Microbiology and biochemistry laboratories grow cultures in flasks that must be swirled and kept warm together, often for days without a stop. They need a heavy-duty incubating orbital shaker for the bench: a tray that circles level in a heated, see-through chamber. One person loads it from above and in front, with one hand on the cover. It heats only; cooling isn't needed. The vessels are stoppered, but they do get knocked over, and surfaces are wiped with 70% ethanol.

The shaker must take the laboratories' existing accessory platforms. These are made for a 457 mm square tray and are held by four M4 hand screws: two on the left and two on the right, 310 mm apart, 12 mm above the tray's underside.

We expect to sell 400 a year.

| Need | Target or limit |
|---|---|
| Orbit, fixed by existing protocols | 25 mm circle |
| Speed | 20 to 450 rpm |
| Load, evenly spread | 20 kg at 125 rpm; 4 kg at 450 rpm |
| Vessels | nine 2-litre flasks, 131 mm base, 330 mm tall with stopper |
| Chamber air, in a 20 °C room | up to 55 °C |
| Supply | 120 V, 1,000 W at most, IEC 60320 C14 inlet |
| Space on the bench | 750 mm wide, 950 mm deep |
| Height with the cover open | 1,150 mm, under wall cupboards |
| Mass | 120 kg at most |
| Shaking force on the bench, empty to rated load | 100 N at most |
| Cover | opens with 50 N or less and stays open |
| Spill in the chamber | 1 litre, none reaching live parts |
| Safety | IEC 61010-1; opening stops motion and heat; overheating protection apart from the controller |
| Cost to make | US$4,000 at most, tooling spread over three years |

# The design

**What the orbit does to everything else**

The orbit is 25 mm across, so the tray and its load run on a 12.5 mm radius. I want margin over 450 rpm and design for 500 rpm. There the acceleration is 52.4² × 0.0125 = 34 m/s², three and a half times gravity. At 125 rpm it is only 2.1 m/s². The heavy load is therefore mostly a weight to carry, and the light load at top speed is the one that shakes. I rate the tray for 22.7 kg (223 N) at 125 rpm and 4.5 kg at 500 rpm.

The tray must circle without turning. A single central crank would need a separate guide against rotation, and a load standing to one side would bend its one pin. I use three equal cranks on a 130 mm radius. Three points carry the tray without rocking, and as they aren't in line there is no dead point. A load outside the triangle tries to lift the far pin, so circlips on the pins and in the carrier hold the carrier down.

All nine bearings are 6203s, two per shaft and one on each pin. At 500 rpm the moving parts and load pull about 10.8 kg × 34.3 / 3 = 123 N on each pin. Some 35 mm above the upper bearing, that bends the 17 mm journal to about 9 MPa. Weight and a tall load's tipping put some 150 N along one pin, 12.5 mm off centre, which adds about 4 MPa. The shafts are 42CrMo4, turned about two axes and ground, because equal throws matter more here than strength.

The bearing housing and the carrier above it are both cast iron. The cranks stand 225 mm apart. If both warmed by 40 K, an aluminium carrier would outgrow the housing by about 225 × 40 × 12.5×10⁻⁶ = 0.11 mm, and the bearings would have to take that up. At 400 a year sand casting suits both. It asks for draft, milled pads and three seats bored in one set-up.

**How much to balance**

Carrier, tray and mat, with their bearings and pins, come to about 6.3 kg. Balancing them alone leaves 4.5 × 34.3 = 154 N at full load. Balancing the full load leaves the same with an empty tray. I balance half the load, which leaves 77 N at either end. Three half-round weights of 7.94 mm steel, 97 mm in radius, give 107 kg mm together.

At top speed, mass has to absorb the remaining 28 kg mm. The chassis is a 19.05 mm steel plate of 59 kg. On a soft bench the whole machine then moves about 28 / 102 = 0.27 mm. The same plate in aluminium would save nearly 40 kg and raise that to about 0.45 mm. At 125 rpm a 22.7 kg load leaves far more unbalance, but its 44 N is only about 4% of the weight on the feet, well within their grip.

A motor directly on a crank would need about 1.2 N m and would lift the tray to make room under the crank. I put a 100 W, 3,000 rpm brushless motor beside the cranks and drive one of them by a flat belt, from a 25 mm pulley to a crowned 150 mm one. The motor slides with its bracket to set the tension. A 394 mm square hatch in the deck opens on belt, motor bolts and carrier, so the belt is changed from above.

**Where the heat goes**

The chamber has roughly 1.7 m² of surface. At 5 W/m²K and 35 K above the room it loses about 300 W, so a 600 W heater has room to warm up. With the 24 V supply the machine draws 6.7 A, or 804 W.

A heater under the tray would stand where spills fall. A bay beside the chamber is too wide: tray, knobs, 25 mm to draw them out and 40 mm for fingers need about 619 mm, and the 142 mm bay makes 761 mm. The bay therefore goes behind. Two 80 mm fans draw air through the back wall into a duct and down over the heater. It returns behind a baffle, and two curved wings turn it forward. A 75 °C thermostat and a hand-reset 120 °C cut-out are wired in series with the heater, apart from the controller.

**A hood that fits under a cupboard**

A one-piece formed dome needs a large tool, and its wall thins where it is drawn. I fold one 6 mm polycarbonate sheet into top and front and cement on two 10 mm sides. This needs no mould, which serves the cost aim.

If the hood opened 90°, its handle would rise to about 1,170 mm. I stop it at 68° by the full extension of two 300 N gas springs; its highest corner is then at about 1,010 mm. Shut, the springs' line passes 6.5 mm from the hinge, so the hood's weight wins and presses it on its seals. Open, the lever is 59 mm, and they hold it up. Steel sleeves and large washers carry the clamping at the lower studs. A reed switch tells the controller when the hood opens.

**Spills and the base**

The tray screws to four posts that rise through 56 mm holes in the drive cover. Post and orbit together sweep 45 mm. Rubber rings 3 mm high stand round the holes, and the deck drains through a pipe that passes the chassis. A 10 mm slot in the chassis, ahead of the mains parts, drains what runs toward them from the drive. Under bare side flanges of the housing, water could creep back to the mains parts, so both flanges are bedded in silicone. A bead closes their edges and the slits at their front ends.

A moulded skirt for the whole base would be a very large tool. Three lengths of one aluminium extrusion make the sides and front instead. Only the front corner and the control pod are moulded, in PC-ABS V0. The housing (2.28 mm), back wall (3.42 mm), deck (6.35 mm) and smaller covers are aluminium sheet, cut and folded where needed, with no dedicated tools.

**Order of assembly**

The cranks are built into their housing, which is bolted to the chassis. Motor, carrier, belt and electronics follow, then corner, rails and pod. The deck goes on with its drain, then the housing, bedded in silicone, and the back wall with fans and duct already fitted. Drive cover, tray, mat, liners and seals come next. The hood and the back panel close the machine.

**Check against the brief**

- **Orbit:** met, 25 mm by the cranks' throw.
- **Speed:** 450 rpm is met, as the ratio gives 500 and the motor's 0.32 N m exceeds the 1.2 / 6 = 0.2 N m needed. At 20 rpm the motor turns at only 120 rpm, and how evenly is to be tested. The controller reads the motor, so it won't see belt slip; the belt tension that prevents slip at full torque has to be worked out before release.
- **Load:** the shafts' stress is low at both rated points, 9 + 4 = 13 MPa at worst where 42CrMo4 bears some 300 MPa in fatigue; running for days on end is to be tested.
- **Bench force:** sideways, met by calculation at both rated points, 77 N at worst and 44 N with 22.7 kg at 125 rpm. A 4.5 kg load centred 100 mm above the mat also rocks the machine at top speed, with about 55 N up and down at each foot. These forces cancel out over the four feet, and with some 250 N of weight on each, none lifts. Between the two rated points the load chart must follow the force, not a straight line: 11 kg at 250 rpm gives about 75 N.
- **Vessels:** met. Nine flasks take 393 mm of the 445 mm mat. The hood's front leans over them, but at the stoppers' height it is still 47 mm from the front row's centres. The mat holds by friction only, and I expect flasks to slide somewhere above 200 rpm; faster work needs a clamping platform, whose mass counts toward the rated load.
- **Platforms:** met, with a 457 mm tray and M4 threads at the given places.
- **Temperature:** to be tested; the heater is twice the estimated loss.
- **Supply:** met, 804 W through a C14 inlet.
- **Space:** met, 686 mm wide over the hood's dome nuts and about 825 mm deep over the inlet's switch, or 860 mm while the handle swings up, which leaves 90 mm for the mains plug and its cord.
- **Open height:** met, about 1,010 mm.
- **Mass:** met, about 102 kg; even if the built machine reaches 108 kg it stays inside.
- **Cover:** about 31 N to open and 16.5 N to shut, estimated and to be tested.
- **Spill:** to be tested. The rings' tops stand 7 mm above the deck, and silicone seals the housing's side flanges to it. The drain ends 10 mm above the bench, so the user needs a shallow dish. To hold 1 litre at that height it must cover more than 0.1 m², and it has still to be chosen.
- **Safety:** missed, as a single fault on the main board could keep the tray running with the hood open. The switch, thermostat, cut-out and earth leads are there; compliance is to be tested. Before release a hood switch must cut the motor's supply and the heater relay's input directly. A small reed can't carry the motor's 5.2 A, so the relay that does, and how a fault in it or in the reed is noticed, have to be worked out. How long the tray then coasts is to be tested.
- **Cost:** not costed, so not shown; parts, labour and the tooling's share over 1,200 machines have to be priced before release. The folded hood, shared extrusion, single bearing size and two mouldings serve it.

Wiping with 70% ethanol is missed for the hood: stressed polycarbonate can crack in it, so the hood takes mild detergent only. Before release it must change to a clear sheet that withstands ethanol and can still be folded and cemented; whether it bears the gas springs' force at 55 °C is to be tested. The PC-ABS and ABS pieces, and the polycarbonate lens and light pipes in the key panel, are to be tested with it. The keys need an estimated 4.3 N, which is firm for a membrane panel.

The two changes needed before release aren't in the model yet: it still has a hood switch that acts only through the main board, and a polycarbonate hood.

design.py (build123d, millimetres) builds the pieces and their assembly, and ends with product, the parts list, where each made piece names the folder of its shop programs. Its other words: bodies: what moves as one, the first standing still; joins: how the copies of a body hold; joints: a tree, each at 0 in the pose drawn; stops: copies that meet at the end of a range; loops: pins that close a linkage; couples: gears, screws, belts and cables; order: each copy with the way it comes from, and how far; show: about six seconds of the product at work; in_place: wound, tied or threaded where it sits; carries: the load of its use; yearly: how many are made in a year; spec: the ratings, loads, sizes and flows of such a product; harnesses: wires and cables with their ends, holds and runs, cut to length. Part 1 of 3:

FILE: design.py
"""Benchtop incubating orbital shaker: a triple-eccentric drive under a heated chamber with a gas-sprung hood."""
from math import acos, atan2, cos, degrees, dist, radians, sin, tan

from build123d import *


THIN, SHEET, HEAVY, STRIP_T, STEEL = 1.52, 2.28, 3.42, 1.21, 2.66  # sheet gauges; bends have an inside radius of one thickness
M3_CLEAR, M4_CLEAR, M5_CLEAR, M8_CLEAR, CLINCH_HOLE, STUD_HOLE = 3.4, 4.5, 5.5, 9, 5.4, 8.4

# Base
HALF, FRONT, REAR = 326, -342, 342
NOSE_X, NOSE_Y, NOSE_R, EDGE_R, WALL = 337.5, -360, 70, 6, 3
PLINTH, PLINTH_Z, CHASSIS_TOP, BASE_TOP = 32, 12, 32, 128
CORNER_LEG, CORNER_R, SEAM, CAP_T, DRAFT = 62.5, 8, 0.3, 9.53, 0.6
ROOT_R, RIB_R, SHUT_OFF = WALL / 2, WALL / 4, 4  # the mouldings' inside corners and rib roots, and the lean of the edges at which a mould's halves meet
LEDGE, LEDGE_T, FOOT, FOOT_T, FOOT_SCREW = 48, 6, 62, 4, 54.5  # the rail's inside, from its nose
PORTS, PORT_D, TIP_R = [(43, 118.5), (39, 40)], 3.4, 0.5
CORNER_SCREW, CORNER_FOOT, CHASSIS_T, FOOT_PAD, FOOT_HEX, FOOT_STUD = 51.5, 3.5, 19.05, 5, 6, 18
DECK_T, DECK_SCREW_X, DECK_SCREW_YS = 6.35, 303, (-283, -150, 15, 280)
DECK_TOP, RAIL_END = BASE_TOP + DECK_T, REAR - CAP_T
RAIL_SCREW_YS, RAIL_SCREW_XS, FRONT_RAIL_END = (-260, 20, 210), (-230, -20), 25
SPONGE_T, GASKET_T = 3, 2  # gaskets, free and screwed down
HATCH, COVER, COVER_SCREW, RING_T = 394, 424, 204.5, 3  # under the tray
DRAIN_AT, DRAIN, DRAIN_HOLE, DRAIN_PASS, GUTTER = (130, 172), (19.05, 1.5), 19.2, 26, (-110, 270, 10)

# Control pod; the panel's features lie about its middle and down its slope from the overlay's top edge
POD_X, POD_SEAM, POD_FRONT, POD_ARC, POD_R, POD_TAPER = 160, -376, -475, 690, 15, 1
SLOPE, SLOPE_Y, OVERLAY_Y, SKIRT_LEAN, SKIRT_Z, POD_PLINTH, POD_PLINTH_R = 27, -381, 6, 11, (52, 80), 25, 22
STRIP_W, STRIP_SCREW_Y, STRIP_PITCH = 314, -366, 119
OVERLAY_W, OVERLAY_SIDE, OVERLAY_MID, FILM, EMBOSS = 318, 70, 89, 0.28, 0.7
READOUTS, READOUT, KEY = [(x, -35.5) for x in (-79.5, -43.5, -7.5)], (30, 12), (12, 9)
KEYS = [(x + dx, y) for x, _ in READOUTS for dx, y in ((-10.5, -58), (7, -52), (7, -64))] + [(20, -64)]
LAMPS, HOT_LAMP = [(-94, -25), (-81, -25), (-81, -58), (-45, -58), (30, -64)], (-76, -18)
LENS_AT, LENS, LENS_T, KEY_HOLE, LAMP_HOLE, LIGHT_PIPE = (-43.5, -29), (108, 31), 1.5, 8.5, 3.1, (3, 7.5)
DISPLAY_AT, DISPLAY, BOARD_T, BOARD_HOLE, STANDOFF_H = (-33, -41), (154, 72), 1.6, 3.2, 6
READOUT_H = 7.4  # the three displays stand close behind the lens and back it
KEY_HEIGHT, KEY_TRAVEL, DISPLAY_DROP = 9.5, 0.25, WALL + STANDOFF_H + BOARD_T  # the stems end 0.2 under the overlay
DISPLAY_HOLES = [(-104, -11), (38, -11), (-104, -71), (-54, -71), (-18, -71), (38, -71)]
BRACKET_Y, BRACKET_FOOT, BRACKET_SCREWS = -322, 40, [(POD_X + dx, -290) for dx in (-90, 90)]
POD_BACK = NOSE_Y + PLINTH - SEAM

# Drive
ORBIT_Y, THROW, CRANK_CIRCLE = -76, 12.5, 130
BORE, RACE, RING, PRESS = 17, 40, 12, 0.01  # bearing 6203-2RS C3, on k5 and in M7
PIN_PLAY = 0.01  # g6: the load stands still on the pins, so the carrier slides on and off by hand
BEARING_ZS, PIN_BEARING_Z, SHOULDER_D, SEAT_RELIEF, LEAD_IN = (59, 81), 116, 22, 33, 0.6
BORE_GROOVE, SHAFT_GROOVE = (42.5, 1.85), (16.2, 1.1)  # DIN 472 40 and DIN 471 17
SLEEVE_D, WEB, WEB_R, PAD_D, PAD_H, BOLT_CIRCLE, CAST_DRAFT = 58, (31, 43), 36, 28, 47, 80, 2
SLEEVE = (BEARING_ZS[0] - CHASSIS_TOP, BEARING_ZS[1] + RING - CHASSIS_TOP)
HOUSING_GROOVES = (SLEEVE[0] + RING, SLEEVE[1] - RING - BORE_GROOVE[1])
WEIGHT_Z, WEIGHT_T, WEIGHT_R, WEIGHT_HUB, FLANGE_D, FLANGE_T, FLANGE_SINK, SHAFT_END, SLIP = 95, 7.94, 97, 38, 49, 5, 11.2, 3, 0.04
CARRIER_Z, BAR_T, BOSS_H, POST, POST_D, POST_THREAD, POST_HOLE = 110, 11, 21, 125, 20, 17, 56
GATE_LAND, TOOLING_D = 164, 6.6  # the castings' gates are milled off flat
CARRIER_RIM, CARRIER_WINDOW = [(148, -142, 17), (148, 141, 17)], [(76, -110, 10), (76, -40, 10), (109, -20, 10), (109, 110, 10)]
PULLEY_Z, PULLEY_D, PULLEY_W, PULLEY_RECESS, PULLEY_SOCKET, PULLEY_RIM, PULLEY_THREAD = 44, 150, 12, 5, 3, 6, 10
PINION_D, BELT_W, BELT_T, BELT_SPAN = 25, 10, 1.2, 208
PINION_FLANGE, PINION_HUB, PINION_H, SET_SCREW_Z, CROWN = (31, 1.5), 19, 24, 19.5, (0.3, 3.5)
MOTOR_D, MOTOR_H, MOTOR_Z, SPINDLE_D, MOTOR_LEG, MOTOR_FOOT = 80, 46, 71, 8, 38, (36, 54)
FLANGE_Z, STUB_Z = WEIGHT_Z + WEIGHT_T, PULLEY_Z + PULLEY_W - PULLEY_SOCKET
SPACER = (BORE + 0.2, SHOULDER_D - 0.5, BEARING_ZS[1] - BEARING_ZS[0] - RING)

# Tray
TRAY, TRAY_Z, RIM, DIMPLE_D, DIMPLE_H, MAT, MAT_T = 457, 144, 20, 14, 3.5, (445, 445), 2
KNOB_Y, KNOB_Z, KNOB_D, KNOB_SHANK = 155, 12, 23, 25

# Housing and chamber
TOP, TOP_R, WALL_Y, KNEE_Z, TIP_Y, FLANGE_X, LIP = 596, 8, 200, 268, -326, 293, 22
FAN_X, FAN_Z, FAN, FAN_T, FAN_HOLES, GUARD_WIRE = 70, 486, 80, 25, 71.5, 1.8
WING_X, WING_FLAT, WING_R, WING_ANGLE, WING_Z, WING_H, WING_SCREW = 220, 25, 65, 80, 254.5, 235, (232, 82.5)
BAFFLE_Z, BAFFLE, BAFFLE_OUT, BAFFLE_TAB, BAFFLE_SCREW = 283.5, (410, 103), 15, (184, 15), (71, 59.5)
EAR, EAR_ANGLE, EAR_TAPER = 31, 18, 11
SEAL_W, SEAL_T, SEAL_R, SQUEEZE, LINER_T = 12, 6.5, 4, 2, 10
TAPE_T, LINER_PLAY = 1.1, 1  # the liners grow against the cheeks, so they lie on foam tape and end short of the wall
DUCT_Z, DUCT, DUCT_STUD, DUCT_MID, PROBE_Z, GROMMET_Z = 387, (240, 310, 72), (132, 135), 240, 468, 500
HEATER_AT, HEATER_WINDOW, HEATER_SCREW, SHIELD_Z, SHIELD_Y = (250, 360), (34, 62), 42, 440, 254
CUTOUT_Z, THERMOSTAT_Z, CUTOUT_D, CUTOUT_SCREW = 285, 480, 16, 12  # in the air behind the heater, and in that from the chamber
WALL_SCREWS, BAY_Y = [(x, WALL_Y + 14) for x in (-260, -165, 165, 260)], 232
WALL_PLAY, DAM_T, INSULATION_T, DUCT_RELIEF = 1, 10, 10, 2 * THIN + 0.3
WALL_BACK, WALL_FOOT_Z, WALL_FOOT_X = WALL_Y + HEAVY, DECK_TOP + GASKET_T, FLANGE_X - WALL_PLAY
DUCT_Y, COVER_Z = WALL_BACK + GASKET_T, DECK_TOP + GASKET_T
CHEEK = degrees(atan2(KNEE_Z - DECK_TOP - 1, WALL_Y - TIP_Y))

# Hood
HOOD_HALF, GLAZING, HOOD_R, HOOD_LEAN, HOOD_FOOT_Y = 325, 6, 8, 11.3, -340
SIDE_T, DOUBLER_W = 10, 30  # the sides, and a clear strip under the hinge, bear the gas springs
HOOD_HOLE = 5.5  # the polycarbonate grows against the hinge
OPENING = 68  # where the gas springs are fully out
HINGE_L, LEAF, LEAF_T, KNUCKLE_D, KNUCKLES, HINGE_PITCH, HINGE_SCREW = 604, 20, 2, 8, 24, 65, 14
HANDLE_Z, HANDLE_SPAN, HANDLE_OUT, HANDLE_BAR, HANDLE_R = 174, 114, 34, (7.938, 12.7), 16
STRUT_X, UPPER_BALL, LOWER_BALL, BALL_D, STUD_REACH, TUBE_D, TUBE_END = 300, (177, 545), (95, 386), 10, 13, 15, 137
STRUT_BRACKET, STRUT_SCREW, STUD_THREAD, DOME_THREAD = (29, 35, 60), (305, 23), 23, 11
STUD_WASHER, SLEEVE_HOLE = (24, 2), 12.2
HINGE_AT, HOOD_BACK, HOOD_FOOT_Z = (WALL_Y - 2, TOP + KNUCKLE_D / 2), WALL_Y - SEAL_T + SQUEEZE, DECK_TOP + SEAL_T - 1.5
STRUT_SHUT = dist(UPPER_BALL, LOWER_BALL)
BALL_OPEN = Vector(HINGE_AT) + (Vector(LOWER_BALL) - Vector(HINGE_AT)).rotate(Axis.Z, -OPENING)
STROKE = (BALL_OPEN - Vector(UPPER_BALL)).length - STRUT_SHUT

# Electrics
MAIN_AT, MAIN, MAIN_LIFT, SERIAL_AT = (-170, 298), (140, 86), 10, (20, 33.9)
SUPPLY_AT, SUPPLY, RELAY_AT, RELAY = (45, 282), (159, 97, 30), (235, 270), (45, 58, 24)
INLET_AT, INLET = (215, 98), (47.5, 28)
REED_AT, REED, MAGNET = (-309, 300), (14, 23, 6), (4, 6, 20)  # both stand upright, side by side
CHASSIS_EARTHS = [(150 + 17 * i, 322) for i in range(4)]  # the last takes the inlet's earth alone
PANEL_EARTH_AT, WALL_EARTH_AT, HOUSING_EARTH_AT, DUCT_EARTH_Z, BACK_EARTH_AT = (160, 65), (210, 240), (306, 248), 315, (215, 300)
LOCK_T, BOLT_LOCK_T, LUG_T = 0.6, 0.8, 1
FLOOR_TIES = [(-260, 170, 90), (-260, -150, 90), (-150, -270, 0), (120, -270, 0), (-190, 175, 90), (-40, 212, 0), (170, 212, 0)]  # x, y, way of the wires
WALL_TIES, SADDLES, SADDLE_HOLE = [(-160, 330), (-200, 290)], [(180, z) for z in (190, 310, 430)], 11.5

UP, DOWN, FORE, AFT, LEFT, RIGHT = (0, 0, 1), (0, 0, -1), (0, -1, 0), (0, 1, 0), (-1, 0, 0), (1, 0, 0)
BASED, CUT, COMMON, SIDES = (Align.CENTER, Align.CENTER, Align.MIN), Mode.SUBTRACT, Mode.INTERSECT, (-1, 1)


def polar(radius, *angles):
    return [(radius * cos(radians(a)), radius * sin(radians(a))) for a in angles]


def four(x, y):
    return [(i * x, j * y) for i in SIDES for j in SIDES]


def facing(point, way):
    return Plane(point, z_dir=way).location


CRANKS, BOLTS, POSTS = polar(CRANK_CIRCLE, 90, 210, 330), polar(BOLT_CIRCLE, 30, 150, 270), four(POST, POST)
FLANGE_SCREWS, PULLEY_SCREWS, MOTOR_SCREWS = polar(17.5, 120, 240), polar(4, 90, 270), polar(30, 0, 120, 240)
HOUSING_TOOLING, CARRIER_TOOLING = polar(65, 90, 210, 330), [(-128, 30), (128, 30), (0, -126)]  # hold the castings on the mill
MOTOR_AT, FEET = (-BELT_SPAN, ORBIT_Y + CRANK_CIRCLE), four(250, 235)
MAIN_HOLES = four(MAIN[0] / 2 - 5, MAIN[1] / 2 - 5)
HINGE_XS = [(i - 4.5) * HINGE_PITCH for i in range(10)]
STRIP_SCREWS = [(POD_X + i * STRIP_PITCH, STRIP_SCREW_Y) for i in (-1, 0, 1)]
DECK_SCREWS = [(s * DECK_SCREW_X, y) for s in SIDES for y in DECK_SCREW_YS]
RAIL_SCREWS = [(s * (NOSE_X - FOOT_SCREW), y) for s in SIDES for y in RAIL_SCREW_YS] + [(x, NOSE_Y + FOOT_SCREW) for x in RAIL_SCREW_XS]
UNIT_SCREWS = [(SUPPLY_AT[0] + s * (SUPPLY[0] / 2 + 6), SUPPLY_AT[1] + s * 35) for s in SIDES] + [(RELAY_AT[0], RELAY_AT[1] + s * 23.75) for s in SIDES]
MOTOR_BOLTS = [(MOTOR_AT[0] + MOTOR_FOOT[0], MOTOR_AT[1] + s * MOTOR_FOOT[1]) for s in SIDES]
COVER_SCREWS = four(COVER_SCREW, COVER_SCREW) + four(COVER_SCREW, COVER_SCREW / 3) + four(COVER_SCREW / 3, COVER_SCREW)
DECK_TAPS = WALL_SCREWS + [(x, ORBIT_Y + y) for x, y in COVER_SCREWS]
FAN_SCREWS = [(s * FAN_X + x, FAN_Z + z) for s in SIDES for x, z in four(FAN_HOLES / 2, FAN_HOLES / 2)]
WING_SCREWS = [(x, WING_Z + z) for x, z in four(*WING_SCREW)]
BAFFLE_SCREWS = [(x, BAFFLE_Z + z) for x, z in four(*BAFFLE_SCREW)]
STRUT_SCREWS = [(x, UPPER_BALL[1] + z) for x, z in four(*STRUT_SCREW)]
DUCT_STUDS, SADDLE_STUDS = [(x, DUCT_Z + z) for x, z in four(*DUCT_STUD)], [(x + SADDLE_HOLE, z) for x, z in SADDLES]
BACK_SCREWS = [(s * (HALF - 13), z) for s in SIDES for z in (160, 360, 560)] + [(0, TOP - 13)]
CAP_SCREWS = [(s * (NOSE_X - u), z) for s in SIDES for u, z in PORTS]
PANEL = Plane((POD_X, SLOPE_Y, BASE_TOP), RIGHT, (0, -sin(radians(SLOPE)), cos(radians(SLOPE)))).location * Pos(0, -OVERLAY_Y)
HOOD_FACE = Pos(0, HOOD_FOOT_Y, HOOD_FOOT_Z) * Rot(90 - HOOD_LEAN, 0, 0)
HANDLE_UP = (HANDLE_Z - HOOD_FOOT_Z) / cos(radians(HOOD_LEAN))


def outline(*corners):
    """A polygon; a third number at a corner is its radius."""
    with BuildSketch() as s:
        Polygon(*[c[:2] for c in corners], align=None)
        for x, y, radius in [c for c in corners if c[2:]]:
            fillet(s.vertices().sort_by_distance((x, y, 0))[0], radius)
    return s.sketch


def between(x0, y0, x1, y1):
    return outline((x0, y0), (x1, y0), (x1, y1), (x0, y1))


def bent(t, *path):
    """The section of a bent sheet that lies to the left of the path; a third number is an inside radius other than t."""
    ways = [(Vector(b[:2]) - Vector(a[:2])).normalized() for a, b in zip(path, path[1:])]
    near, far = [], []
    for p, a, b in zip(path, ways[:1] + ways, ways + ways[-1:]):
        q, turn = Vector(p[:2]) + Vector(-a.Y - b.Y, a.X + b.X) * (t / (1 + a.dot(b))), a.cross(b).Z
        r = p[2] if p[2:] else t
        near.append((*p[:2], r + t * (turn > 0)) if turn else p)
        far.append((q.X, q.Y, r + t * (turn < 0)) if turn else (q.X, q.Y))
    return outline(*near, *far[::-1])


def pad(section, plane, start, end, mode=Mode.ADD):
    """Extrudes a section between two offsets of a plane."""
    extrude(plane.offset(start) * section, end - start, dir=plane.z_dir, mode=mode)


def holes(plane, points, d, depth=8):
    with Locations(plane), Locations(*points):
        Hole(d / 2, depth)


def turned(*profile):
    """Revolves (radius, z) corners about Z."""
    revolve(Plane.XZ * outline(*profile), Axis.Z)


def across(y):
    """The plane at y, with the product's x and z as its axes."""
    return Plane.XZ.offset(-y)


# ---- Base

def bull_nose(inset=0, reach=120, top=BASE_TOP):
    """The base's swelling in section, measured inward from the nose."""
    return outline((inset, top - inset), (inset, CHASSIS_TOP + inset, NOSE_R - inset), (reach, CHASSIS_TOP + inset), (reach, top - inset))


def base_section(inset=0):
    with BuildSketch() as s:
        add(bull_nose(inset))
        fillet(s.vertices().sort_by_distance((0, BASE_TOP, 0))[0], EDGE_R - inset)
        add(between(PLINTH + inset, PLINTH_Z, 120, 70))
    return s.sketch


def rail_section():
    with BuildSketch() as s:
        add(base_section())
        add(base_section(WALL), mode=CUT)
        add(between(LEDGE, 0, 130, TOP), mode=CUT)
        fillet(s.vertices().group_by(Axis.Y)[0], TIP_R)  # the plinth's lower edge, where hands lift the machine
        add(outline((12, BASE_TOP - 1), (12, BASE_TOP - WALL), (22, BASE_TOP - LEDGE_T), (LEDGE, BASE_TOP - LEDGE_T), (LEDGE, BASE_TOP - 1)))
        add(outline((PLINTH + 1, CHASSIS_TOP), (FOOT, CHASSIS_TOP), (FOOT, CHASSIS_TOP + FOOT_T), (PORTS[1][0], CHASSIS_TOP + FOOT_T), (PORTS[1][0], 44.4), (PLINTH + 1, 45)))
        for port, mouth in zip(PORTS, (-90, 45)):  # screw ports for the end caps
            with Locations(Location(port, mouth)):
                Circle(4.5)
                Circle(PORT_D / 2, mode=CUT)
                Polygon((0, 0), (6, -3), (6, 3), align=None, mode=CUT)
    return s.sketch


def rail(length, foot_holes, ledge_holes=()):
    """Along Y from 0, the nose at x = 0 facing -x."""
    with BuildPart() as p:
        pad(rail_section(), Plane.XZ, 0, -length)
        holes(Plane.XY.offset(CHASSIS_TOP), [(FOOT_SCREW, y) for y in foot_holes], M4_CLEAR)
        if ledge_holes:
            holes(Plane.XY.offset(BASE_TOP), [(NOSE_X - DECK_SCREW_X, y) for y in ledge_holes], 4)
    return p.part


def make_left_rail():
    start = NOSE_Y + CORNER_LEG
    return rail(RAIL_END - start, [y - start for y in RAIL_SCREW_YS], [y - start for y in DECK_SCREW_YS])


def make_right_rail():
    return rail(RAIL_END - POD_SEAM, [RAIL_END - y for y in RAIL_SCREW_YS], [RAIL_END - y for y in DECK_SCREW_YS])


def make_front_rail():
    return rail(FRONT_RAIL_END + NOSE_X - CORNER_LEG, [FRONT_RAIL_END - x for x in RAIL_SCREW_XS])


def make_end_cap():
    with BuildPart() as p:
        with BuildSketch():
            add(base_section())
            add(between(LEDGE + 4, 0, 130, TOP), mode=CUT)
            add(between(PLINTH + WALL, 0, 130, CHASSIS_TOP + SEAM), mode=CUT)  # clears the chassis
        extrude(amount=CAP_T)
        holes(Plane.XY, PORTS, M4_CLEAR, 2 * CAP_T)
    return p.part


def inside_corners(part):
    """The edges at which two walls of a moulding meet in a hollow corner."""
    found = []
    for edge in part.edges().filter_by(lambda e: e.length > 2 * WALL):
        a, b = (face.normal_at(edge @ 0.5) for face in part.faces() if edge in face.edges())
        if a.get_angle(b) > 30 and part.is_inside(edge @ 0.5 + (a - b) * 0.1):
            found.append(edge)
    return found


def corner_body(inset=0, bottom=PLINTH_Z):
    """The corner as a solid, its two noses on x = 0 and y = 0."""
    with BuildPart() as p:
        pad(bull_nose(inset), Plane.XZ, 10, -CORNER_LEG + SEAM)
        pad(bull_nose(inset), Plane.YZ, -10, CORNER_LEG - SEAM, COMMON)
        split(bisect_by=Plane.XY.offset(41 + inset))
        fillet([e for e in p.edges() if abs((e @ 0.5).X - (e @ 0.5).Y) < 0.01 and e.center().X < LEDGE], CORNER_R - inset)
        fillet([e for e in p.edges().group_by(Axis.Z)[-1] if min(e.center().X, e.center().Y) < CORNER_R], EDGE_R - inset)
        near, far = PLINTH + inset, CORNER_LEG - SEAM
        pad(outline((near, near, 5 - inset), (far, near), (far, far), (near, far)), Plane.XY, bottom, 70)
    return p.part


def corner_notch():  # under the deck
    with BuildPart() as p:
        pad(outline((28, 28, 5), (80, 28), (80, 80), (28, 80)), Plane.XY, 100, TOP)
    return p.part


def corner_shell():
    with BuildPart() as p:
        add(corner_body())
        add([corner_body(WALL, 0), corner_notch()], mode=CUT)
        fillet(inside_corners(p.part), ROOT_R)
        with BuildPart():  # the foot thins along the diagonal draw
            pad(between(PLINTH + 2, PLINTH + 2, CORNER_LEG - SEAM, CORNER_LEG - SEAM), Plane.XY, CHASSIS_TOP, 40)
            seat = Plane((CORNER_SCREW, CORNER_SCREW, CHASSIS_TOP + CORNER_FOOT), z_dir=(*polar(tan(radians(2 * DRAFT)), 45)[0], 1))
            split(bisect_by=seat, keep=Keep.BOTTOM)
        fillet(inside_corners(p.part), RIB_R)
    return p.part


def make_corner():
    with BuildPart() as p:
        add(corner_shell())
        with Locations((CORNER_SCREW, CORNER_SCREW, CHASSIS_TOP + CORNER_FOOT)):
            CounterSinkHole(M4_CLEAR / 2, 4.5, 6, 90)
    return p.part


def pod_body(inset=0):
    """The pod as a solid. It is drawn toward the back and a little downward, so its sides and floor taper."""
    half, centre = NOSE_X - POD_X, Vector(POD_X, POD_FRONT + POD_ARC)
    lean, chin = tan(radians(SKIRT_LEAN)), Vector(0, POD_FRONT + 6, SKIRT_Z[0] + inset)
    flanks = [Plane(Pos(POD_X + s * half, POD_SEAM) * Rot(-2 * DRAFT, 0, 90 + s * (90 - POD_TAPER)) * Plane.XZ.location) for s in SIDES]
    with BuildPart() as p:
        with Locations(centre):
            Cone(POD_ARC - inset - SKIRT_Z[1] * lean, POD_ARC - inset + (150 - SKIRT_Z[1]) * lean, 150, align=BASED)
        for flank in flanks:
            pad(bull_nose(inset, 2 * half + 20, 140), flank, -150, 150, COMMON)
        split(bisect_by=across(NOSE_Y + PLINTH + 10))
        split(bisect_by=Plane(chin, z_dir=(0, 0.07, 1)))
        fillet([e for e in p.edges() if e.center().Y < POD_FRONT + 40 and abs((e @ 0).Z - (e @ 1).Z) > 10], POD_R - inset)
        split(bisect_by=Plane.XY.offset(BASE_TOP - inset), keep=Keep.BOTTOM)
        split(bisect_by=Plane(PANEL).offset(-inset), keep=Keep.BOTTOM)
        crest = [e for f in p.faces().filter_by(GeomType.PLANE) if f.normal_at().Z > 0.5 for e in f.edges()]
        fillet([e for e in crest if e.geom_type != GeomType.LINE or abs((e @ 0).X - (e @ 1).X) < 100], EDGE_R - inset)
        with BuildPart():
            with BuildSketch() as plinth:
                side = half - PLINTH - inset
                add(outline(*[(POD_X + s * (side + (y - POD_SEAM) * tan(radians(POD_TAPER))), y) for s, y in ((-1, POD_FRONT), (1, POD_FRONT), (1, NOSE_Y + PLINTH + 10), (-1, NOSE_Y + PLINTH + 10))]))
                with Locations(centre):
                    Circle(POD_ARC - POD_PLINTH - inset, mode=COMMON)
                fillet(plinth.vertices().sort_by(Axis.Y)[:2], POD_PLINTH_R - inset)
            extrude(amount=60)
            split(bisect_by=Plane((0, POD_SEAM, PLINTH_Z + inset), z_dir=(0, tan(radians(2 * DRAFT)), 1)))
    return p.part


def pod_room():
    """All that lies in front of the rails: the pod's back edge follows it."""
    back, ledge, lean = POD_BACK, NOSE_X - LEDGE - SEAM, tan(radians(SHUT_OFF))
    with BuildPart() as p:
        pad(outline((-60, POD_FRONT - 40), (380, POD_FRONT - 40), (380, POD_SEAM - SEAM), (ledge, POD_SEAM - SEAM), (ledge - (back - POD_SEAM) * lean, back), (-60, back)), Plane.XY, -30, 170)
        with BuildPart(mode=CUT):
            pad(Pos(NOSE_Y - SEAM, 0) * bull_nose(top=180), Plane.YZ, -70, 40)
            split(bisect_by=Plane((FRONT_RAIL_END + SEAM, NOSE_Y, 0), z_dir=(1, -lean, 0)), keep=Keep.BOTTOM)
    return p.part


def pod_window():  # under the overlay
    return PANEL * Pos(*LENS_AT, -WALL) * slab(LENS[0] + 0.6, LENS[1] + 0.6, WALL, 3.3)


def pod_shell():
    with BuildPart() as p:
        add(pod_body())
        add([pod_body(WALL), pod_window()], mode=CUT)
        add(pod_room(), mode=COMMON)
        fillet(inside_corners(p.part), ROOT_R)
    return p.part


def make_pod():
    with BuildPart() as p:
        add(pod_shell())
        holes(PANEL, KEYS, KEY_HOLE, WALL + 1)  # under the overlay
        holes(PANEL, LAMPS[2:], LAMP_HOLE, WALL + 1)
        with Locations(PANEL), Locations(*DISPLAY_HOLES):
            CounterSinkHole(M3_CLEAR / 2, 3.4, WALL + 1, 90)
        holes(Plane.XY.offset(BASE_TOP), STRIP_SCREWS, M4_CLEAR)
    return p.part


def overlay_blank():
    half = OVERLAY_W / 2
    with BuildSketch() as s:
        with BuildLine():
            Polyline((-half, -OVERLAY_SIDE), (-half, 0), (half, 0), (half, -OVERLAY_SIDE))
            ThreePointArc((half, -OVERLAY_SIDE), (0, -OVERLAY_MID), (-half, -OVERLAY_SIDE))
        make_face()
        fillet(s.vertices(), 5)
        with Locations(*READOUTS):
            RectangleRounded(*READOUT, 1.5, mode=CUT)
        with Locations(*LAMPS):
            Circle(1.5, mode=CUT)
        with Locations(HOT_LAMP):
            RegularPolygon(4.5, 3, rotation=90, mode=CUT)
    return s.sketch


def key_pads(z):
    with BuildPart() as p:
        with BuildSketch(Plane.XY.offset(z)), Locations(*KEYS):
            RectangleRounded(KEY[0] + 1, KEY[1] + 1, 2)
        extrude(amount=EMBOSS, taper=45)
    return p.part


def make_overlay():
    with BuildPart() as p:
        pad(overlay_blank(), Plane.XY, 0, FILM)
        add(key_pads(FILM))
        add(key_pads(0), mode=CUT)
    return p.part


def make_lens():
    with BuildPart() as p:
        with BuildSketch():
            RectangleRounded(*LENS, 3)
        extrude(amount=LENS_T)
        holes(Plane.XY, [(x - LENS_AT[0], y - LENS_AT[1]) for x, y in (*LAMPS[:2], HOT_LAMP)], LAMP_HOLE)
    return p.part


def make_pod_strip():
    with BuildPart() as p:
        pad(between(POD_X - STRIP_W / 2, POD_SEAM - 1, POD_X + STRIP_W / 2, FRONT - SEAM), Plane.XY, 0, STRIP_T)
        holes(Plane.XY, STRIP_SCREWS, M4_CLEAR)
    return p.part


def make_pod_bracket():
    top, half = BASE_TOP - WALL, STRIP_PITCH + 8
    with BuildPart() as p:
        pad(bent(HEAVY, (BRACKET_Y + BRACKET_FOOT, CHASSIS_TOP + HEAVY), (BRACKET_Y, CHASSIS_TOP + HEAVY), (BRACKET_Y, top), (POD_SEAM + 1, top)), Plane.YZ, POD_X - half, POD_X + half)
        pad(between(NOSE_X - FOOT - 1, 0, NOSE_X, 55), across(BRACKET_Y), -BRACKET_FOOT, 10, CUT)
        with BuildSketch(across(BRACKET_Y)), Locations((POD_X, 80)):
            RectangleRounded(120, 56, 10)
        extrude(amount=HEAVY, both=True, mode=CUT)
        holes(Plane.XY.offset(top), STRIP_SCREWS, CLINCH_HOLE)
        holes(Plane.XY.offset(CHASSIS_TOP), BRACKET_SCREWS, M4_CLEAR)
    return p.part


CHASSIS_TAPS = {  # thread: places
    3: [(MAIN_AT[0] + x, MAIN_AT[1] + y) for x, y in MAIN_HOLES],
    4: [*RAIL_SCREWS, *BRACKET_SCREWS, *UNIT_SCREWS, *CHASSIS_EARTHS, (CORNER_SCREW - NOSE_X, NOSE_Y + CORNER_SCREW)],
    8: [*FEET, *MOTOR_BOLTS, *[(x, ORBIT_Y + y) for x, y in BOLTS]]}
BLIND_TAPS = {3: (2.5, 8), 4: (3.3, 10)}  # thread: core, depth


def make_chassis():  # its mass keeps the machine from walking
    half, front = NOSE_X - PLINTH - WALL - 1.5, NOSE_Y + PLINTH + WALL + 1.5
    with BuildPart() as p:
        pad(outline((-half, front, 6), (half, front, 6), (half, REAR - 1.5, 6), (-half, REAR - 1.5, 6)), Plane.XY, -CHASSIS_T, 0)
        with BuildSketch():  # a slot too narrow for a finger drains the drive's floor before the mains parts; the drain pipe passes through it
            SlotCenterPoint(((GUTTER[0] + GUTTER[1]) / 2, DRAIN_AT[1]), (GUTTER[1] - GUTTER[2] / 2, DRAIN_AT[1]), GUTTER[2])
            with Locations(DRAIN_AT):
                Circle(DRAIN_PASS / 2)
        extrude(amount=-CHASSIS_T, mode=CUT)
        holes(Plane.XY, CHASSIS_TAPS[8], 8, CHASSIS_T)
        for d, (core, depth) in BLIND_TAPS.items():
            holes(Plane.XY, CHASSIS_TAPS[d], d, depth)
            holes(Plane.XY, CHASSIS_TAPS[d], core, depth + 0.75 * d)
    return p.part


def make_deck():
    with BuildPart() as p:
        pad(outline((-HALF, FRONT, 2), (HALF, FRONT, 2), (HALF, REAR), (FLANGE_X - 4, REAR), (FLANGE_X - 4, BAY_Y, 8),
                    (4 - FLANGE_X, BAY_Y, 8), (4 - FLANGE_X, REAR), (-HALF, REAR)), Plane.XY, 0, DECK_T)
        add(Pos(0, ORBIT_Y) * slab(HATCH, HATCH, DECK_T, 8), mode=CUT)  # opens on the belt, the motor's bolts and the carrier
        holes(Plane.XY, [DRAIN_AT], DRAIN_HOLE)
        holes(Plane.XY, DECK_SCREWS, M4_CLEAR)
        holes(Plane.XY, DECK_TAPS, 4)
    return p.part


def make_drive_cover():
    with BuildPart() as p:
        add(slab(COVER, COVER, SHEET, 7))
        holes(Plane.XY, POSTS, POST_HOLE)
        holes(Plane.XY, COVER_SCREWS, M4_CLEAR)
    return p.part


def make_cover_gasket():
    with BuildPart() as p:
        add(slab(COVER, COVER, SPONGE_T, 7))
        add(slab(HATCH, HATCH, SPONGE_T, 8), mode=CUT)
        holes(Plane.XY, COVER_SCREWS, M4_CLEAR)
    return p.part


def make_drain_pipe():  # leads spills from the deck out under the machine
    return ring(DRAIN[0] - 2 * DRAIN[1], DRAIN[0], DECK_TOP - PLINTH_Z + 2, PLINTH_Z - 2 - DECK_TOP)


def make_splash_ring():
    return ring(POST_HOLE, POST_HOLE + 16, RING_T)


def make_spill_dam():  # runs behind the wall's foot from side to side; its ends fill the gaps over the housing's flanges
    side = [(WALL_FOOT_X, WALL_Y + LIP), (WALL_FOOT_X, WALL_Y), (HALF - SHEET, WALL_Y), (HALF - SHEET, BAY_Y)]
    with BuildPart() as p:
        pad(outline(*side, *[(-x, y) for x, y in side[::-1]]), Plane.XY, 0, DAM_T)
    return p.part


def make_wall_gasket():  # seals the wall's foot, and takes up the scatter of its height
    with BuildPart() as p:
        pad(between(-WALL_FOOT_X, WALL_Y + 2, WALL_FOOT_X, WALL_Y + LIP), Plane.XY, 0, SPONGE_T)
        holes(Plane.XY, WALL_SCREWS, M4_CLEAR)
    return p.part


def make_socket_panel():
    half = NOSE_X - PLINTH
    with BuildPart() as p:
        pad(between(-half, PLINTH_Z, half, BASE_TOP - 2 * THIN), across(REAR), 0, -THIN)
        pad(bent(THIN, (REAR + THIN, BASE_TOP - 10), (REAR + THIN, BASE_TOP), (REAR - 14, BASE_TOP)), Plane.YZ, 25 - half, half - 25)
        with BuildSketch(across(REAR)):
            with Locations(INLET_AT):
                Rectangle(*INLET)
            with Locations((MAIN_AT[0] + SERIAL_AT[0], CHASSIS_TOP + MAIN_LIFT + BOARD_T + 6.3)):  # nine-pin D-sub
                RectangleRounded(33, 15, 2)
            with Locations((SUPPLY_AT[0], 75)), GridLocations(12, 1, 13, 1):
                SlotOverall(50, 4, rotation=90)
        extrude(amount=-THIN, mode=CUT)
        holes(across(REAR), CAP_SCREWS, M4_CLEAR)
        holes(across(REAR), [PANEL_EARTH_AT], 4)
    return p.part


# ---- Drive

def root_edges(part, z):
    """The circles where bosses rise from a casting's web."""
    return [e for e in part.edges().filter_by(GeomType.CIRCLE) if e.is_closed and abs(e.center().Z - z) < 0.01]


def housing_casting(stock=0):
    with BuildPart() as p:
        with BuildSketch(Plane.XY.offset(WEB[0])) as web:
            RegularPolygon(CRANK_CIRCLE + 2 * WEB_R, 3, rotation=90)
            fillet(web.vertices(), WEB_R)
        extrude(amount=WEB[1] - WEB[0], taper=CAST_DRAFT)
        for places, d, (bottom, top) in ((CRANKS, SLEEVE_D, SLEEVE), (BOLTS, PAD_D, (0, PAD_H))):
            for root, height in ((WEB[0], bottom - WEB[0] - stock), (WEB[1], top - WEB[1] + stock)):
                with BuildSketch(Plane.XY.offset(root)), Locations(*places):
                    Circle(d / 2)
                extrude(amount=height, taper=CAST_DRAFT)
        fillet(root_edges(p, WEB[0]) + root_edges(p, WEB[1]), 3)
    return p.part


def lead_in(z, way):
    """Chamfers the mouths of the three bearing seats, which lie at z and run the given way."""
    with Locations(*[facing((x, y, z), way) for x, y in CRANKS]):
        Cone((RACE - PRESS) / 2 + LEAD_IN, (RACE - PRESS) / 2, LEAD_IN / tan(radians(30)), align=BASED, mode=CUT)


def make_bearing_housing():
    """It stands on three legs outside the belt's loop, so that the belt drops off the pulley beneath and draws out."""
    with BuildPart() as p:
        add(housing_casting())
        split(bisect_by=across(GATE_LAND))
        holes(Plane.XY, HOUSING_TOOLING, TOOLING_D, SLEEVE[1])
        holes(Plane.XY, BOLTS, M8_CLEAR, SLEEVE[1])
        holes(Plane.XY, CRANKS, RACE - PRESS, SLEEVE[1])
        with Locations(*[(x, y, z) for x, y in CRANKS for z in HOUSING_GROOVES]):
            Cylinder(BORE_GROOVE[0] / 2, BORE_GROOVE[1], align=BASED, mode=CUT)
        lead_in(SLEEVE[0], UP)
        lead_in(SLEEVE[1], DOWN)
    return p.part


def carrier_casting(stock=0):
    with BuildPart() as p:
        with BuildSketch():
            for side, peak, mode in ((CARRIER_RIM, CRANK_CIRCLE + 37, Mode.ADD), (CARRIER_WINDOW, CRANK_CIRCLE - 38, CUT)):
                add(outline(*side, (0, peak, 40), *[(-x, y, r) for x, y, r in side[::-1]]), mode=mode)
        extrude(amount=BAR_T, taper=CAST_DRAFT)
        for places, d, height in ((CRANKS, SLEEVE_D, BOSS_H), (POSTS, POST_D, TRAY_Z - DIMPLE_H - CARRIER_Z + stock)):
            with BuildSketch(Plane.XY.offset(BAR_T)), Locations(*places):
                Circle(d / 2)
            extrude(amount=height - BAR_T, taper=CAST_DRAFT)
        fillet(root_edges(p, BAR_T), 4)
    return p.part


def make_carrier():
    """Of the same iron as the housing, so that the cranks' centres stay matched when the chamber is warm."""
    seat = PIN_BEARING_Z - CARRIER_Z
    with BuildPart() as p:
        add(carrier_casting())
        split(bisect_by=across(GATE_LAND))
        holes(Plane.XY.offset(TRAY_Z - DIMPLE_H - CARRIER_Z), POSTS, 5, POST_THREAD)
        holes(Plane.XY.offset(TRAY_Z - DIMPLE_H - CARRIER_Z), POSTS, 4.2, POST_THREAD + 3.2)
        holes(Plane.XY, CARRIER_TOOLING, TOOLING_D, 50)
        holes(Plane.XY, CRANKS, SEAT_RELIEF, 50)
        for z, d, depth in ((0, RACE - PRESS, seat + RING), (seat - BORE_GROOVE[1], *BORE_GROOVE)):
            with Locations(*[(x, y, z) for x, y in CRANKS]):
                Cylinder(d / 2, depth, align=BASED, mode=CUT)
        lead_in(0, UP)
    return p.part


def make_eccentric_shaft():
    """The origin lies under the flange; the pin stands off toward +x, and the stub at the lower end takes the pulley."""
    low, neck, seat = BEARING_ZS[0] - FLANGE_Z, BEARING_ZS[1] + RING - FLANGE_Z, PIN_BEARING_Z - FLANGE_Z
    journal, pin, stub, groove, width = (BORE + PRESS) / 2, (BORE - PIN_PLAY) / 2, (BORE - SLIP) / 2, SHAFT_GROOVE[0] / 2, SHAFT_GROOVE[1]
    shoulder, flange = (SHOULDER_D - SLIP) / 2, FLANGE_D / 2
    with BuildPart() as p:
        end, clip = seat + RING + SHAFT_END, seat + RING
        turned((0, FLANGE_T), (SHOULDER_D / 2, FLANGE_T), (SHOULDER_D / 2, seat), (pin, seat), (pin, clip), (groove, clip),
               (groove, clip + width), (pin, clip + width), (pin, end - 0.5), (pin - 0.5, end), (0, end))
        add(Pos(THROW, 0) * p.part, mode=Mode.REPLACE)
        end = STUB_Z - FLANGE_Z
        turned((0, end), (stub - 0.5, end), (stub, end + 0.5), (stub, low - width), (groove, low - width), (groove, low), (journal, low), (journal, neck),
               (shoulder, neck), (shoulder, 0), (flange, 0), (flange, FLANGE_T), (0, FLANGE_T))
        with Locations(*[(x, y, FLANGE_T) for x, y in FLANGE_SCREWS]):
            CounterSinkHole(M5_CLEAR / 2, FLANGE_SINK / 2, FLANGE_T, 90)
        holes(Plane.XY.offset(end), PULLEY_SCREWS, 4, PULLEY_THREAD)
        holes(Plane.XY.offset(end), PULLEY_SCREWS, 3.3, PULLEY_THREAD + 3)
    return p.part


def make_counterweight():
    """The three balance carrier and tray with half of the 4.5 kg that is rated at top speed."""
    with BuildPart() as p:
        with BuildSketch() as s:
            Circle(WEIGHT_R)
            split(bisect_by=Plane.YZ, keep=Keep.BOTTOM)
            Circle(WEIGHT_HUB)
            fillet([v for v in s.vertices() if abs(v.X) < 0.01], 5)
        extrude(amount=WEIGHT_T)
        Hole(SHOULDER_D / 2)
        holes(Plane.XY, FLANGE_SCREWS, 5, WEIGHT_T)
    return p.part


def make_bearing_spacer():
    """Lies between the inner rings, so that the shaft is pressed in with no force on the balls."""
    return ring(*SPACER)


def make_large_pulley():
    """The rim is crowned, so that the flat belt centres itself."""
    r, (drop, flank) = PULLEY_D / 2, CROWN
    with BuildPart() as p:
        turned((0, PULLEY_RECESS), (r - PULLEY_RIM, PULLEY_RECESS), (r - PULLEY_RIM, 0), (r - drop, 0), (r, flank), (r, PULLEY_W - flank), (r - drop, PULLEY_W), (0, PULLEY_W))
        holes(Plane.XY.offset(PULLEY_W), [(0, 0)], BORE, PULLEY_SOCKET)
        holes(Plane.XY, PULLEY_SCREWS, M4_CLEAR, PULLEY_W)
    return p.part


def make_motor_pulley():
    rim, t = PINION_FLANGE[0] / 2, PINION_FLANGE[1]
    with BuildPart() as p:
        turned((SPINDLE_D / 2, 0), (rim, 0), (rim, t), (PINION_D / 2, t), (PINION_D / 2, t + PULLEY_W), (rim, t + PULLEY_W), (rim, 2 * t + PULLEY_W),
               (PINION_HUB / 2, 2 * t + PULLEY_W), (PINION_HUB / 2, PINION_H), (SPINDLE_D / 2, PINION_H))
        with Locations(facing((0, 0, SET_SCREW_Z), LEFT)):
            Cylinder(2, PINION_HUB, align=BASED, mode=CUT)
    return p.part


def make_motor_bracket():
    """The motor stands on it shaft down; the feet reach inward to under the deck's hatch."""
    leg, toe, top = MOTOR_LEG, MOTOR_FOOT[1] + 13, MOTOR_Z - STEEL - CHASSIS_TOP
    with BuildPart() as p:
        pad(bent(STEEL, (-toe, 0), (-leg, 0), (-leg, top), (leg, top), (leg, 0), (toe, 0)), Plane.YZ, -MOTOR_D / 2, MOTOR_FOOT[0] + 19)
        with BuildSketch(), Locations((MOTOR_FOOT[0], 0)), GridLocations(1, 2 * MOTOR_FOOT[1], 1, 2):  # slots to tension the belt
            SlotOverall(21, M8_CLEAR)
        extrude(amount=STEEL, mode=CUT)
        holes(Plane.XY.offset(top), [(0, 0)], 23)
        holes(Plane.XY.offset(top), MOTOR_SCREWS, M4_CLEAR)
    return p.part


# ---- Tray

def make_tray():
    half, flat = TRAY / 2, TRAY / 2 - 2 * SHEET - 0.5
    with BuildPart() as p:
        for plane in (Plane.XZ, Plane.YZ):
            pad(bent(SHEET, (-half, RIM), (-half, 0), (half, 0), (half, RIM)), plane, -flat, flat)
        for z, mode in ((0, Mode.ADD), (SHEET, CUT)):  # dimples sink the screws under the mat
            with Locations(*[(x, y, z - DIMPLE_H) for x, y in POSTS]):
                Cone(DIMPLE_D / 2, DIMPLE_D / 2 + DIMPLE_H, DIMPLE_H, align=BASED, mode=mode)
        holes(Plane.XY, POSTS, M5_CLEAR)
        holes(Plane.YZ, [(s * KNOB_Y, KNOB_Z) for s in SIDES], CLINCH_HOLE, TRAY)
    return p.part


def slab(width, depth, t, radius=1):
    with BuildPart() as p:
        with BuildSketch():
            RectangleRounded(width, depth, radius)
        extrude(amount=t)
    return p.part


def make_mat():
    return slab(*MAT, MAT_T, 3)


# ---- Housing and chamber

def cheek_z(y):
    return KNEE_Z - (WALL_Y - y) * tan(radians(CHEEK))


def make_housing():
    first, last, bend = DECK_SCREW_YS[0] - 9, REAR - 2 * SHEET - 1, TOP_R + SHEET + 1
    with BuildPart() as p:
        pad(bent(SHEET, (HALF, DECK_TOP), (HALF, TOP, TOP_R), (-HALF, TOP, TOP_R), (-HALF, DECK_TOP)), Plane.XZ, -TIP_Y, -last)
        pad(between(first - SHEET, 0, REAR, DECK_TOP + 2 * SHEET + 1), Plane.YZ, -HALF, HALF, CUT)
        pad(outline((TIP_Y - 10, cheek_z(TIP_Y - 10)), (WALL_Y, KNEE_Z), (WALL_Y, TOP + 1), (TIP_Y - 10, TOP + 1)), Plane.YZ, -HALF, HALF, CUT)
        pad(bent(SHEET, (REAR, TOP - LIP), (REAR, TOP), (last - 1, TOP)), Plane.YZ, LIP + 1 - HALF, HALF - LIP - 1)  # back lips
        with BuildPart():
            pad(bent(SHEET, (FLANGE_X, DECK_TOP), (HALF, DECK_TOP), (HALF, DECK_TOP + 2 * SHEET + 1)), Plane.XZ, -first, -last)
            pad(bent(SHEET, (HALF, last - 1), (HALF, REAR), (HALF - LIP, REAR)), Plane.XY, DECK_TOP + 2 * SHEET + 1, TOP - bend)
            mirror(about=Plane.YZ)
        holes(Plane.XY.offset(DECK_TOP), DECK_SCREWS, M4_CLEAR)
        holes(Plane.XY.offset(TOP), [(x, HINGE_AT[0] + HINGE_SCREW) for x in HINGE_XS], M4_CLEAR)
        holes(across(REAR), BACK_SCREWS, CLINCH_HOLE)
        holes(Plane.XY.offset(DECK_TOP), [HOUSING_EARTH_AT], 4)
    return p.part


def make_back_wall():
    half, top, back = HALF - SHEET - WALL_PLAY, TOP - SHEET, WALL_Y + LIP
    shoulder = half - TOP_R - 1
    with BuildPart() as p:
        pad(bent(HEAVY, (back, top), (WALL_Y, top), (WALL_Y, KNEE_Z)), Plane.YZ, -shoulder, shoulder)
        pad(bent(HEAVY, (WALL_Y, KNEE_Z), (WALL_Y, WALL_FOOT_Z), (back, WALL_FOOT_Z)), Plane.YZ, -WALL_FOOT_X, WALL_FOOT_X)
        pad(bent(HEAVY, (-half, back), (-half, WALL_Y), (half, WALL_Y), (half, back)), Plane.XY, WALL_FOOT_Z + 2 * HEAVY + 0.1, top - TOP_R - 1)
        with BuildSketch(across(WALL_Y)):
            with Locations(*[(s * FAN_X, FAN_Z) for s in SIDES]):
                RectangleRounded(FAN - 4, FAN - 4, 24)
            with Locations((0, BAFFLE_Z)), GridLocations(18, 1, 12, 1):  # warm air outlets
                SlotOverall(76, 10, rotation=90)
        extrude(amount=-HEAVY, mode=CUT)
        holes(across(WALL_Y), FAN_SCREWS, M4_CLEAR)
        holes(across(WALL_Y), WING_SCREWS + BAFFLE_SCREWS + STRUT_SCREWS, CLINCH_HOLE)
        holes(across(WALL_Y), [*DUCT_STUDS, *SADDLE_STUDS, WALL_EARTH_AT], 4)
        holes(Plane.XY.offset(top), [(x, HINGE_AT[0] + HINGE_SCREW) for x in HINGE_XS], CLINCH_HOLE)
        holes(Plane.XY.offset(WALL_FOOT_Z), WALL_SCREWS, M4_CLEAR)
    return p.part


def make_back_panel():
    with BuildPart() as p:
        pad(outline((3 - HALF, BASE_TOP + 1), (HALF - 3, BASE_TOP + 1), (HALF - 3, TOP - 3, TOP_R), (3 - HALF, TOP - 3, TOP_R)), Plane.XY, 0, THIN)
        with BuildSketch(), Locations((0, 530)), GridLocations(24, 1, 16, 1):
            SlotOverall(50, 4, rotation=90)
        extrude(amount=THIN, mode=CUT)
        holes(Plane.XY, BACK_SCREWS, M4_CLEAR)
        holes(Plane.XY, [BACK_EARTH_AT], 4)
    return p.part


def make_duct():  # open toward the wall at y = 0
    x, z, depth = DUCT[0] / 2, DUCT[1] / 2, DUCT[2]
    toe, mid, heater = DUCT_STUD[0] + 8, DUCT_MID - DUCT_Y, (HEATER_AT[0] - DUCT_Y, HEATER_AT[1] - DUCT_Z)
    with BuildPart() as p:
        pad(bent(THIN, (toe, THIN), (x, THIN), (x, depth), (-x, depth), (-x, THIN), (-toe, THIN)), Plane.XY, DUCT_RELIEF - z, z - DUCT_RELIEF)
        pad(bent(THIN, (0, -z), (depth, -z), (depth, z), (0, z)), Plane.YZ, DUCT_RELIEF - x, x - DUCT_RELIEF)
        holes(Plane.XZ, four(*DUCT_STUD), M4_CLEAR)
        right, left = Plane.YZ.offset(x), Plane.YZ.offset(-x)
        with BuildSketch(right), Locations(heater):
            RectangleRounded(*HEATER_WINDOW, 2)
        extrude(amount=-THIN, mode=CUT)
        holes(right, [(heater[0], heater[1] + s * HEATER_SCREW) for s in SIDES], CLINCH_HOLE)
        for height in (CUTOUT_Z - DUCT_Z, THERMOSTAT_Z - DUCT_Z):
            holes(right, [(mid, height)], CUTOUT_D + 0.4)
            holes(right, [(mid, height + s * CUTOUT_SCREW) for s in SIDES], 2.2)
        holes(Plane.XZ, [(DUCT_STUD[0], DUCT_EARTH_Z - DUCT_Z)], 4)
        holes(left, [(mid, PROBE_Z - DUCT_Z)], 6.4)
        holes(left, [(mid + 8, GROMMET_Z - DUCT_Z)], 12)
    return p.part


def make_duct_gasket():
    with BuildPart() as p:
        add(slab(2 * DUCT_STUD[0] + 16, DUCT[1] + 8, SPONGE_T, 3))
        add(slab(DUCT[0] - 14, DUCT[1] - 14, SPONGE_T, 3), mode=CUT)
        holes(Plane.XY, four(*DUCT_STUD), M4_CLEAR)
    return p.part


def make_heat_shield():  # screens the fans and the probe from the heater
    back, screws = WALL_BACK + FAN_T + THIN, FAN_SCREWS[::2]
    with BuildPart() as p:
        pad(bent(THIN, (SHIELD_Y, SHIELD_Z + THIN), (back, SHIELD_Z + THIN), (back, screws[0][1] + 6)), Plane.YZ, 4 - DUCT[0] / 2, DUCT[0] / 2 - 4)
        holes(across(back), screws, M4_CLEAR)
    return p.part


def make_insulation():
    return slab(DUCT[0] - 8, DUCT[1] - 8, INSULATION_T, 3)


def make_air_wing():
    """The right one; the wall lies at y = 0."""
    start = WING_X + WING_FLAT
    with BuildPart() as p:
        with BuildSketch():
            with Locations((start, -WING_R)):
                Circle(WING_R)
                Circle(WING_R - THIN, mode=CUT)
                Polygon((0, 0), *polar(2 * WING_R, 90 - WING_ANGLE, 90), align=None, mode=COMMON)
            add(between(WING_X, -THIN, start, 0))
        extrude(amount=WING_H / 2, both=True)
        holes(Plane.XZ, [(WING_SCREW[0], s * WING_SCREW[1]) for s in SIDES], M4_CLEAR)
    return p.part

def make_baffle():
    """The wall lies at y = 0. Air leaves at both ends, past ears that flare toward the chamber."""
    x, z, tab = BAFFLE[0] / 2, BAFFLE[1] / 2, BAFFLE[1] / 2 + BAFFLE_TAB[1]
    (reach, flare), edge = polar(EAR, EAR_ANGLE)[0], z - 2 * THIN
    with BuildPart() as p:
        pad(bent(THIN, (-x - reach, -BAFFLE_OUT - flare), (-x, -BAFFLE_OUT), (x, -BAFFLE_OUT), (x + reach, -BAFFLE_OUT - flare)), Plane.XY, -edge, edge)
        for s in SIDES:
            with BuildPart(mode=CUT):
                root = Pos(s * x, -BAFFLE_OUT) * Rot(0, 0, -s * EAR_ANGLE) * Plane.XZ.location
                pad(outline((s * 2, -edge), (s * (EAR + 1), EAR_TAPER - z), (s * (EAR + 1), -z)), Plane(root), -5, 5)
        lip = x - 2
        pad(bent(THIN, (-3 * THIN, z), (-BAFFLE_OUT, z), (-BAFFLE_OUT, -z), (-3 * THIN, -z)), Plane.YZ, -lip, lip)
        pad(bent(THIN, (-THIN, tab), (-THIN, z), (-BAFFLE_OUT, z), (-BAFFLE_OUT, -z), (-THIN, -z), (-THIN, -tab)), Plane.YZ, -BAFFLE_TAB[0] / 2, BAFFLE_TAB[0] / 2)
        holes(Plane.XZ, four(*BAFFLE_SCREW), M4_CLEAR)
    return p.part


def liner_outline():
    foot, back = DECK_TOP + 2 * SHEET, WALL_Y - LINER_PLAY
    return outline((-290, foot), (back, foot), (back, cheek_z(back)), (-290, cheek_z(-290)))


def make_cheek_liner():
    """A stiff plate: its edge and the cheek's together are the seal's seat."""
    with BuildPart() as p:
        pad(liner_outline(), Plane.XY, 0, LINER_T)
    return p.part


def make_liner_tape():  # the elastic bond between liner and cheek
    with BuildPart() as p:
        pad(liner_outline(), Plane.XY, 0, TAPE_T)
    return p.part


def make_strut_bracket():
    """The right one, about the corner between the wall and the ball stud's shoulder."""
    foot, ear, height = STRUT_BRACKET
    with BuildPart() as p:
        pad(bent(HEAVY, (foot - HEAVY, 0), (-HEAVY, 0), (-HEAVY, -ear)), Plane.XY, -height / 2, height / 2)
        pad(outline((-ear - 1, height / 2), (-ear - 1, 12), (-ear, 12), (-8, height / 2)), Plane.YZ, -5, 5, CUT)
        pad(outline((-ear - 1, -height / 2), (-ear - 1, -12), (-ear, -12), (-8, -height / 2)), Plane.YZ, -5, 5, CUT)
        holes(Plane.YZ, [(UPPER_BALL[0] - WALL_Y, 0)], STUD_HOLE)
        holes(Plane.XZ, [(STRUT_SCREW[0] - STRUT_X + STUD_REACH, s * STRUT_SCREW[1]) for s in SIDES], M4_CLEAR)
    return p.part


# ---- Hood

def hood_y(z, inset=0):
    return HOOD_FOOT_Y + (z - HOOD_FOOT_Z) * tan(radians(HOOD_LEAN)) + inset / cos(radians(HOOD_LEAN))


def make_hood_panel():
    with BuildPart() as p:
        pad(bent(GLAZING, (HOOD_BACK, TOP), (hood_y(TOP), TOP, HOOD_R), (HOOD_FOOT_Y, HOOD_FOOT_Z)), Plane.YZ, -HOOD_HALF, HOOD_HALF)
        holes(Plane.XY.offset(TOP), [(x, HINGE_AT[0] - HINGE_SCREW) for x in HINGE_XS], HOOD_HOLE)
        holes(HOOD_FACE, [(s * HANDLE_SPAN / 2, HANDLE_UP) for s in SIDES], 5)
    return p.part


def make_hood_side():
    top, lift = TOP - GLAZING, (SEAL_T - SQUEEZE) / cos(radians(CHEEK))
    toe = hood_y(HOOD_FOOT_Z, GLAZING)
    with BuildPart() as p:
        pad(outline((HOOD_BACK, top), (hood_y(top, GLAZING), top, HOOD_R), (toe, HOOD_FOOT_Z), (TIP_Y - 4, cheek_z(TIP_Y - 4) + lift),
                    (HOOD_BACK, cheek_z(HOOD_BACK) + lift, 3)), Plane.XY, 0, SIDE_T)
        holes(Plane.XY, [LOWER_BALL], SLEEVE_HOLE, SIDE_T)
    return p.part


def make_hinge_doubler():
    with BuildPart() as p:
        pad(between(SIDE_T - HOOD_HALF, HOOD_BACK - DOUBLER_W, HOOD_HALF - SIDE_T, HOOD_BACK), Plane.XY, 0, SIDE_T)
        holes(Plane.XY, MOVING_LEAF, HOOD_HOLE, SIDE_T)
    return p.part


def make_backing_strip():  # spreads the pull of the hinge's screws over the plastic
    with BuildPart() as p:
        add(Pos(0, MOVING_LEAF[0][1]) * slab(HINGE_L + 16, LEAF, HEAVY, 3))
        holes(Plane.XY, MOVING_LEAF, M4_CLEAR)
    return p.part
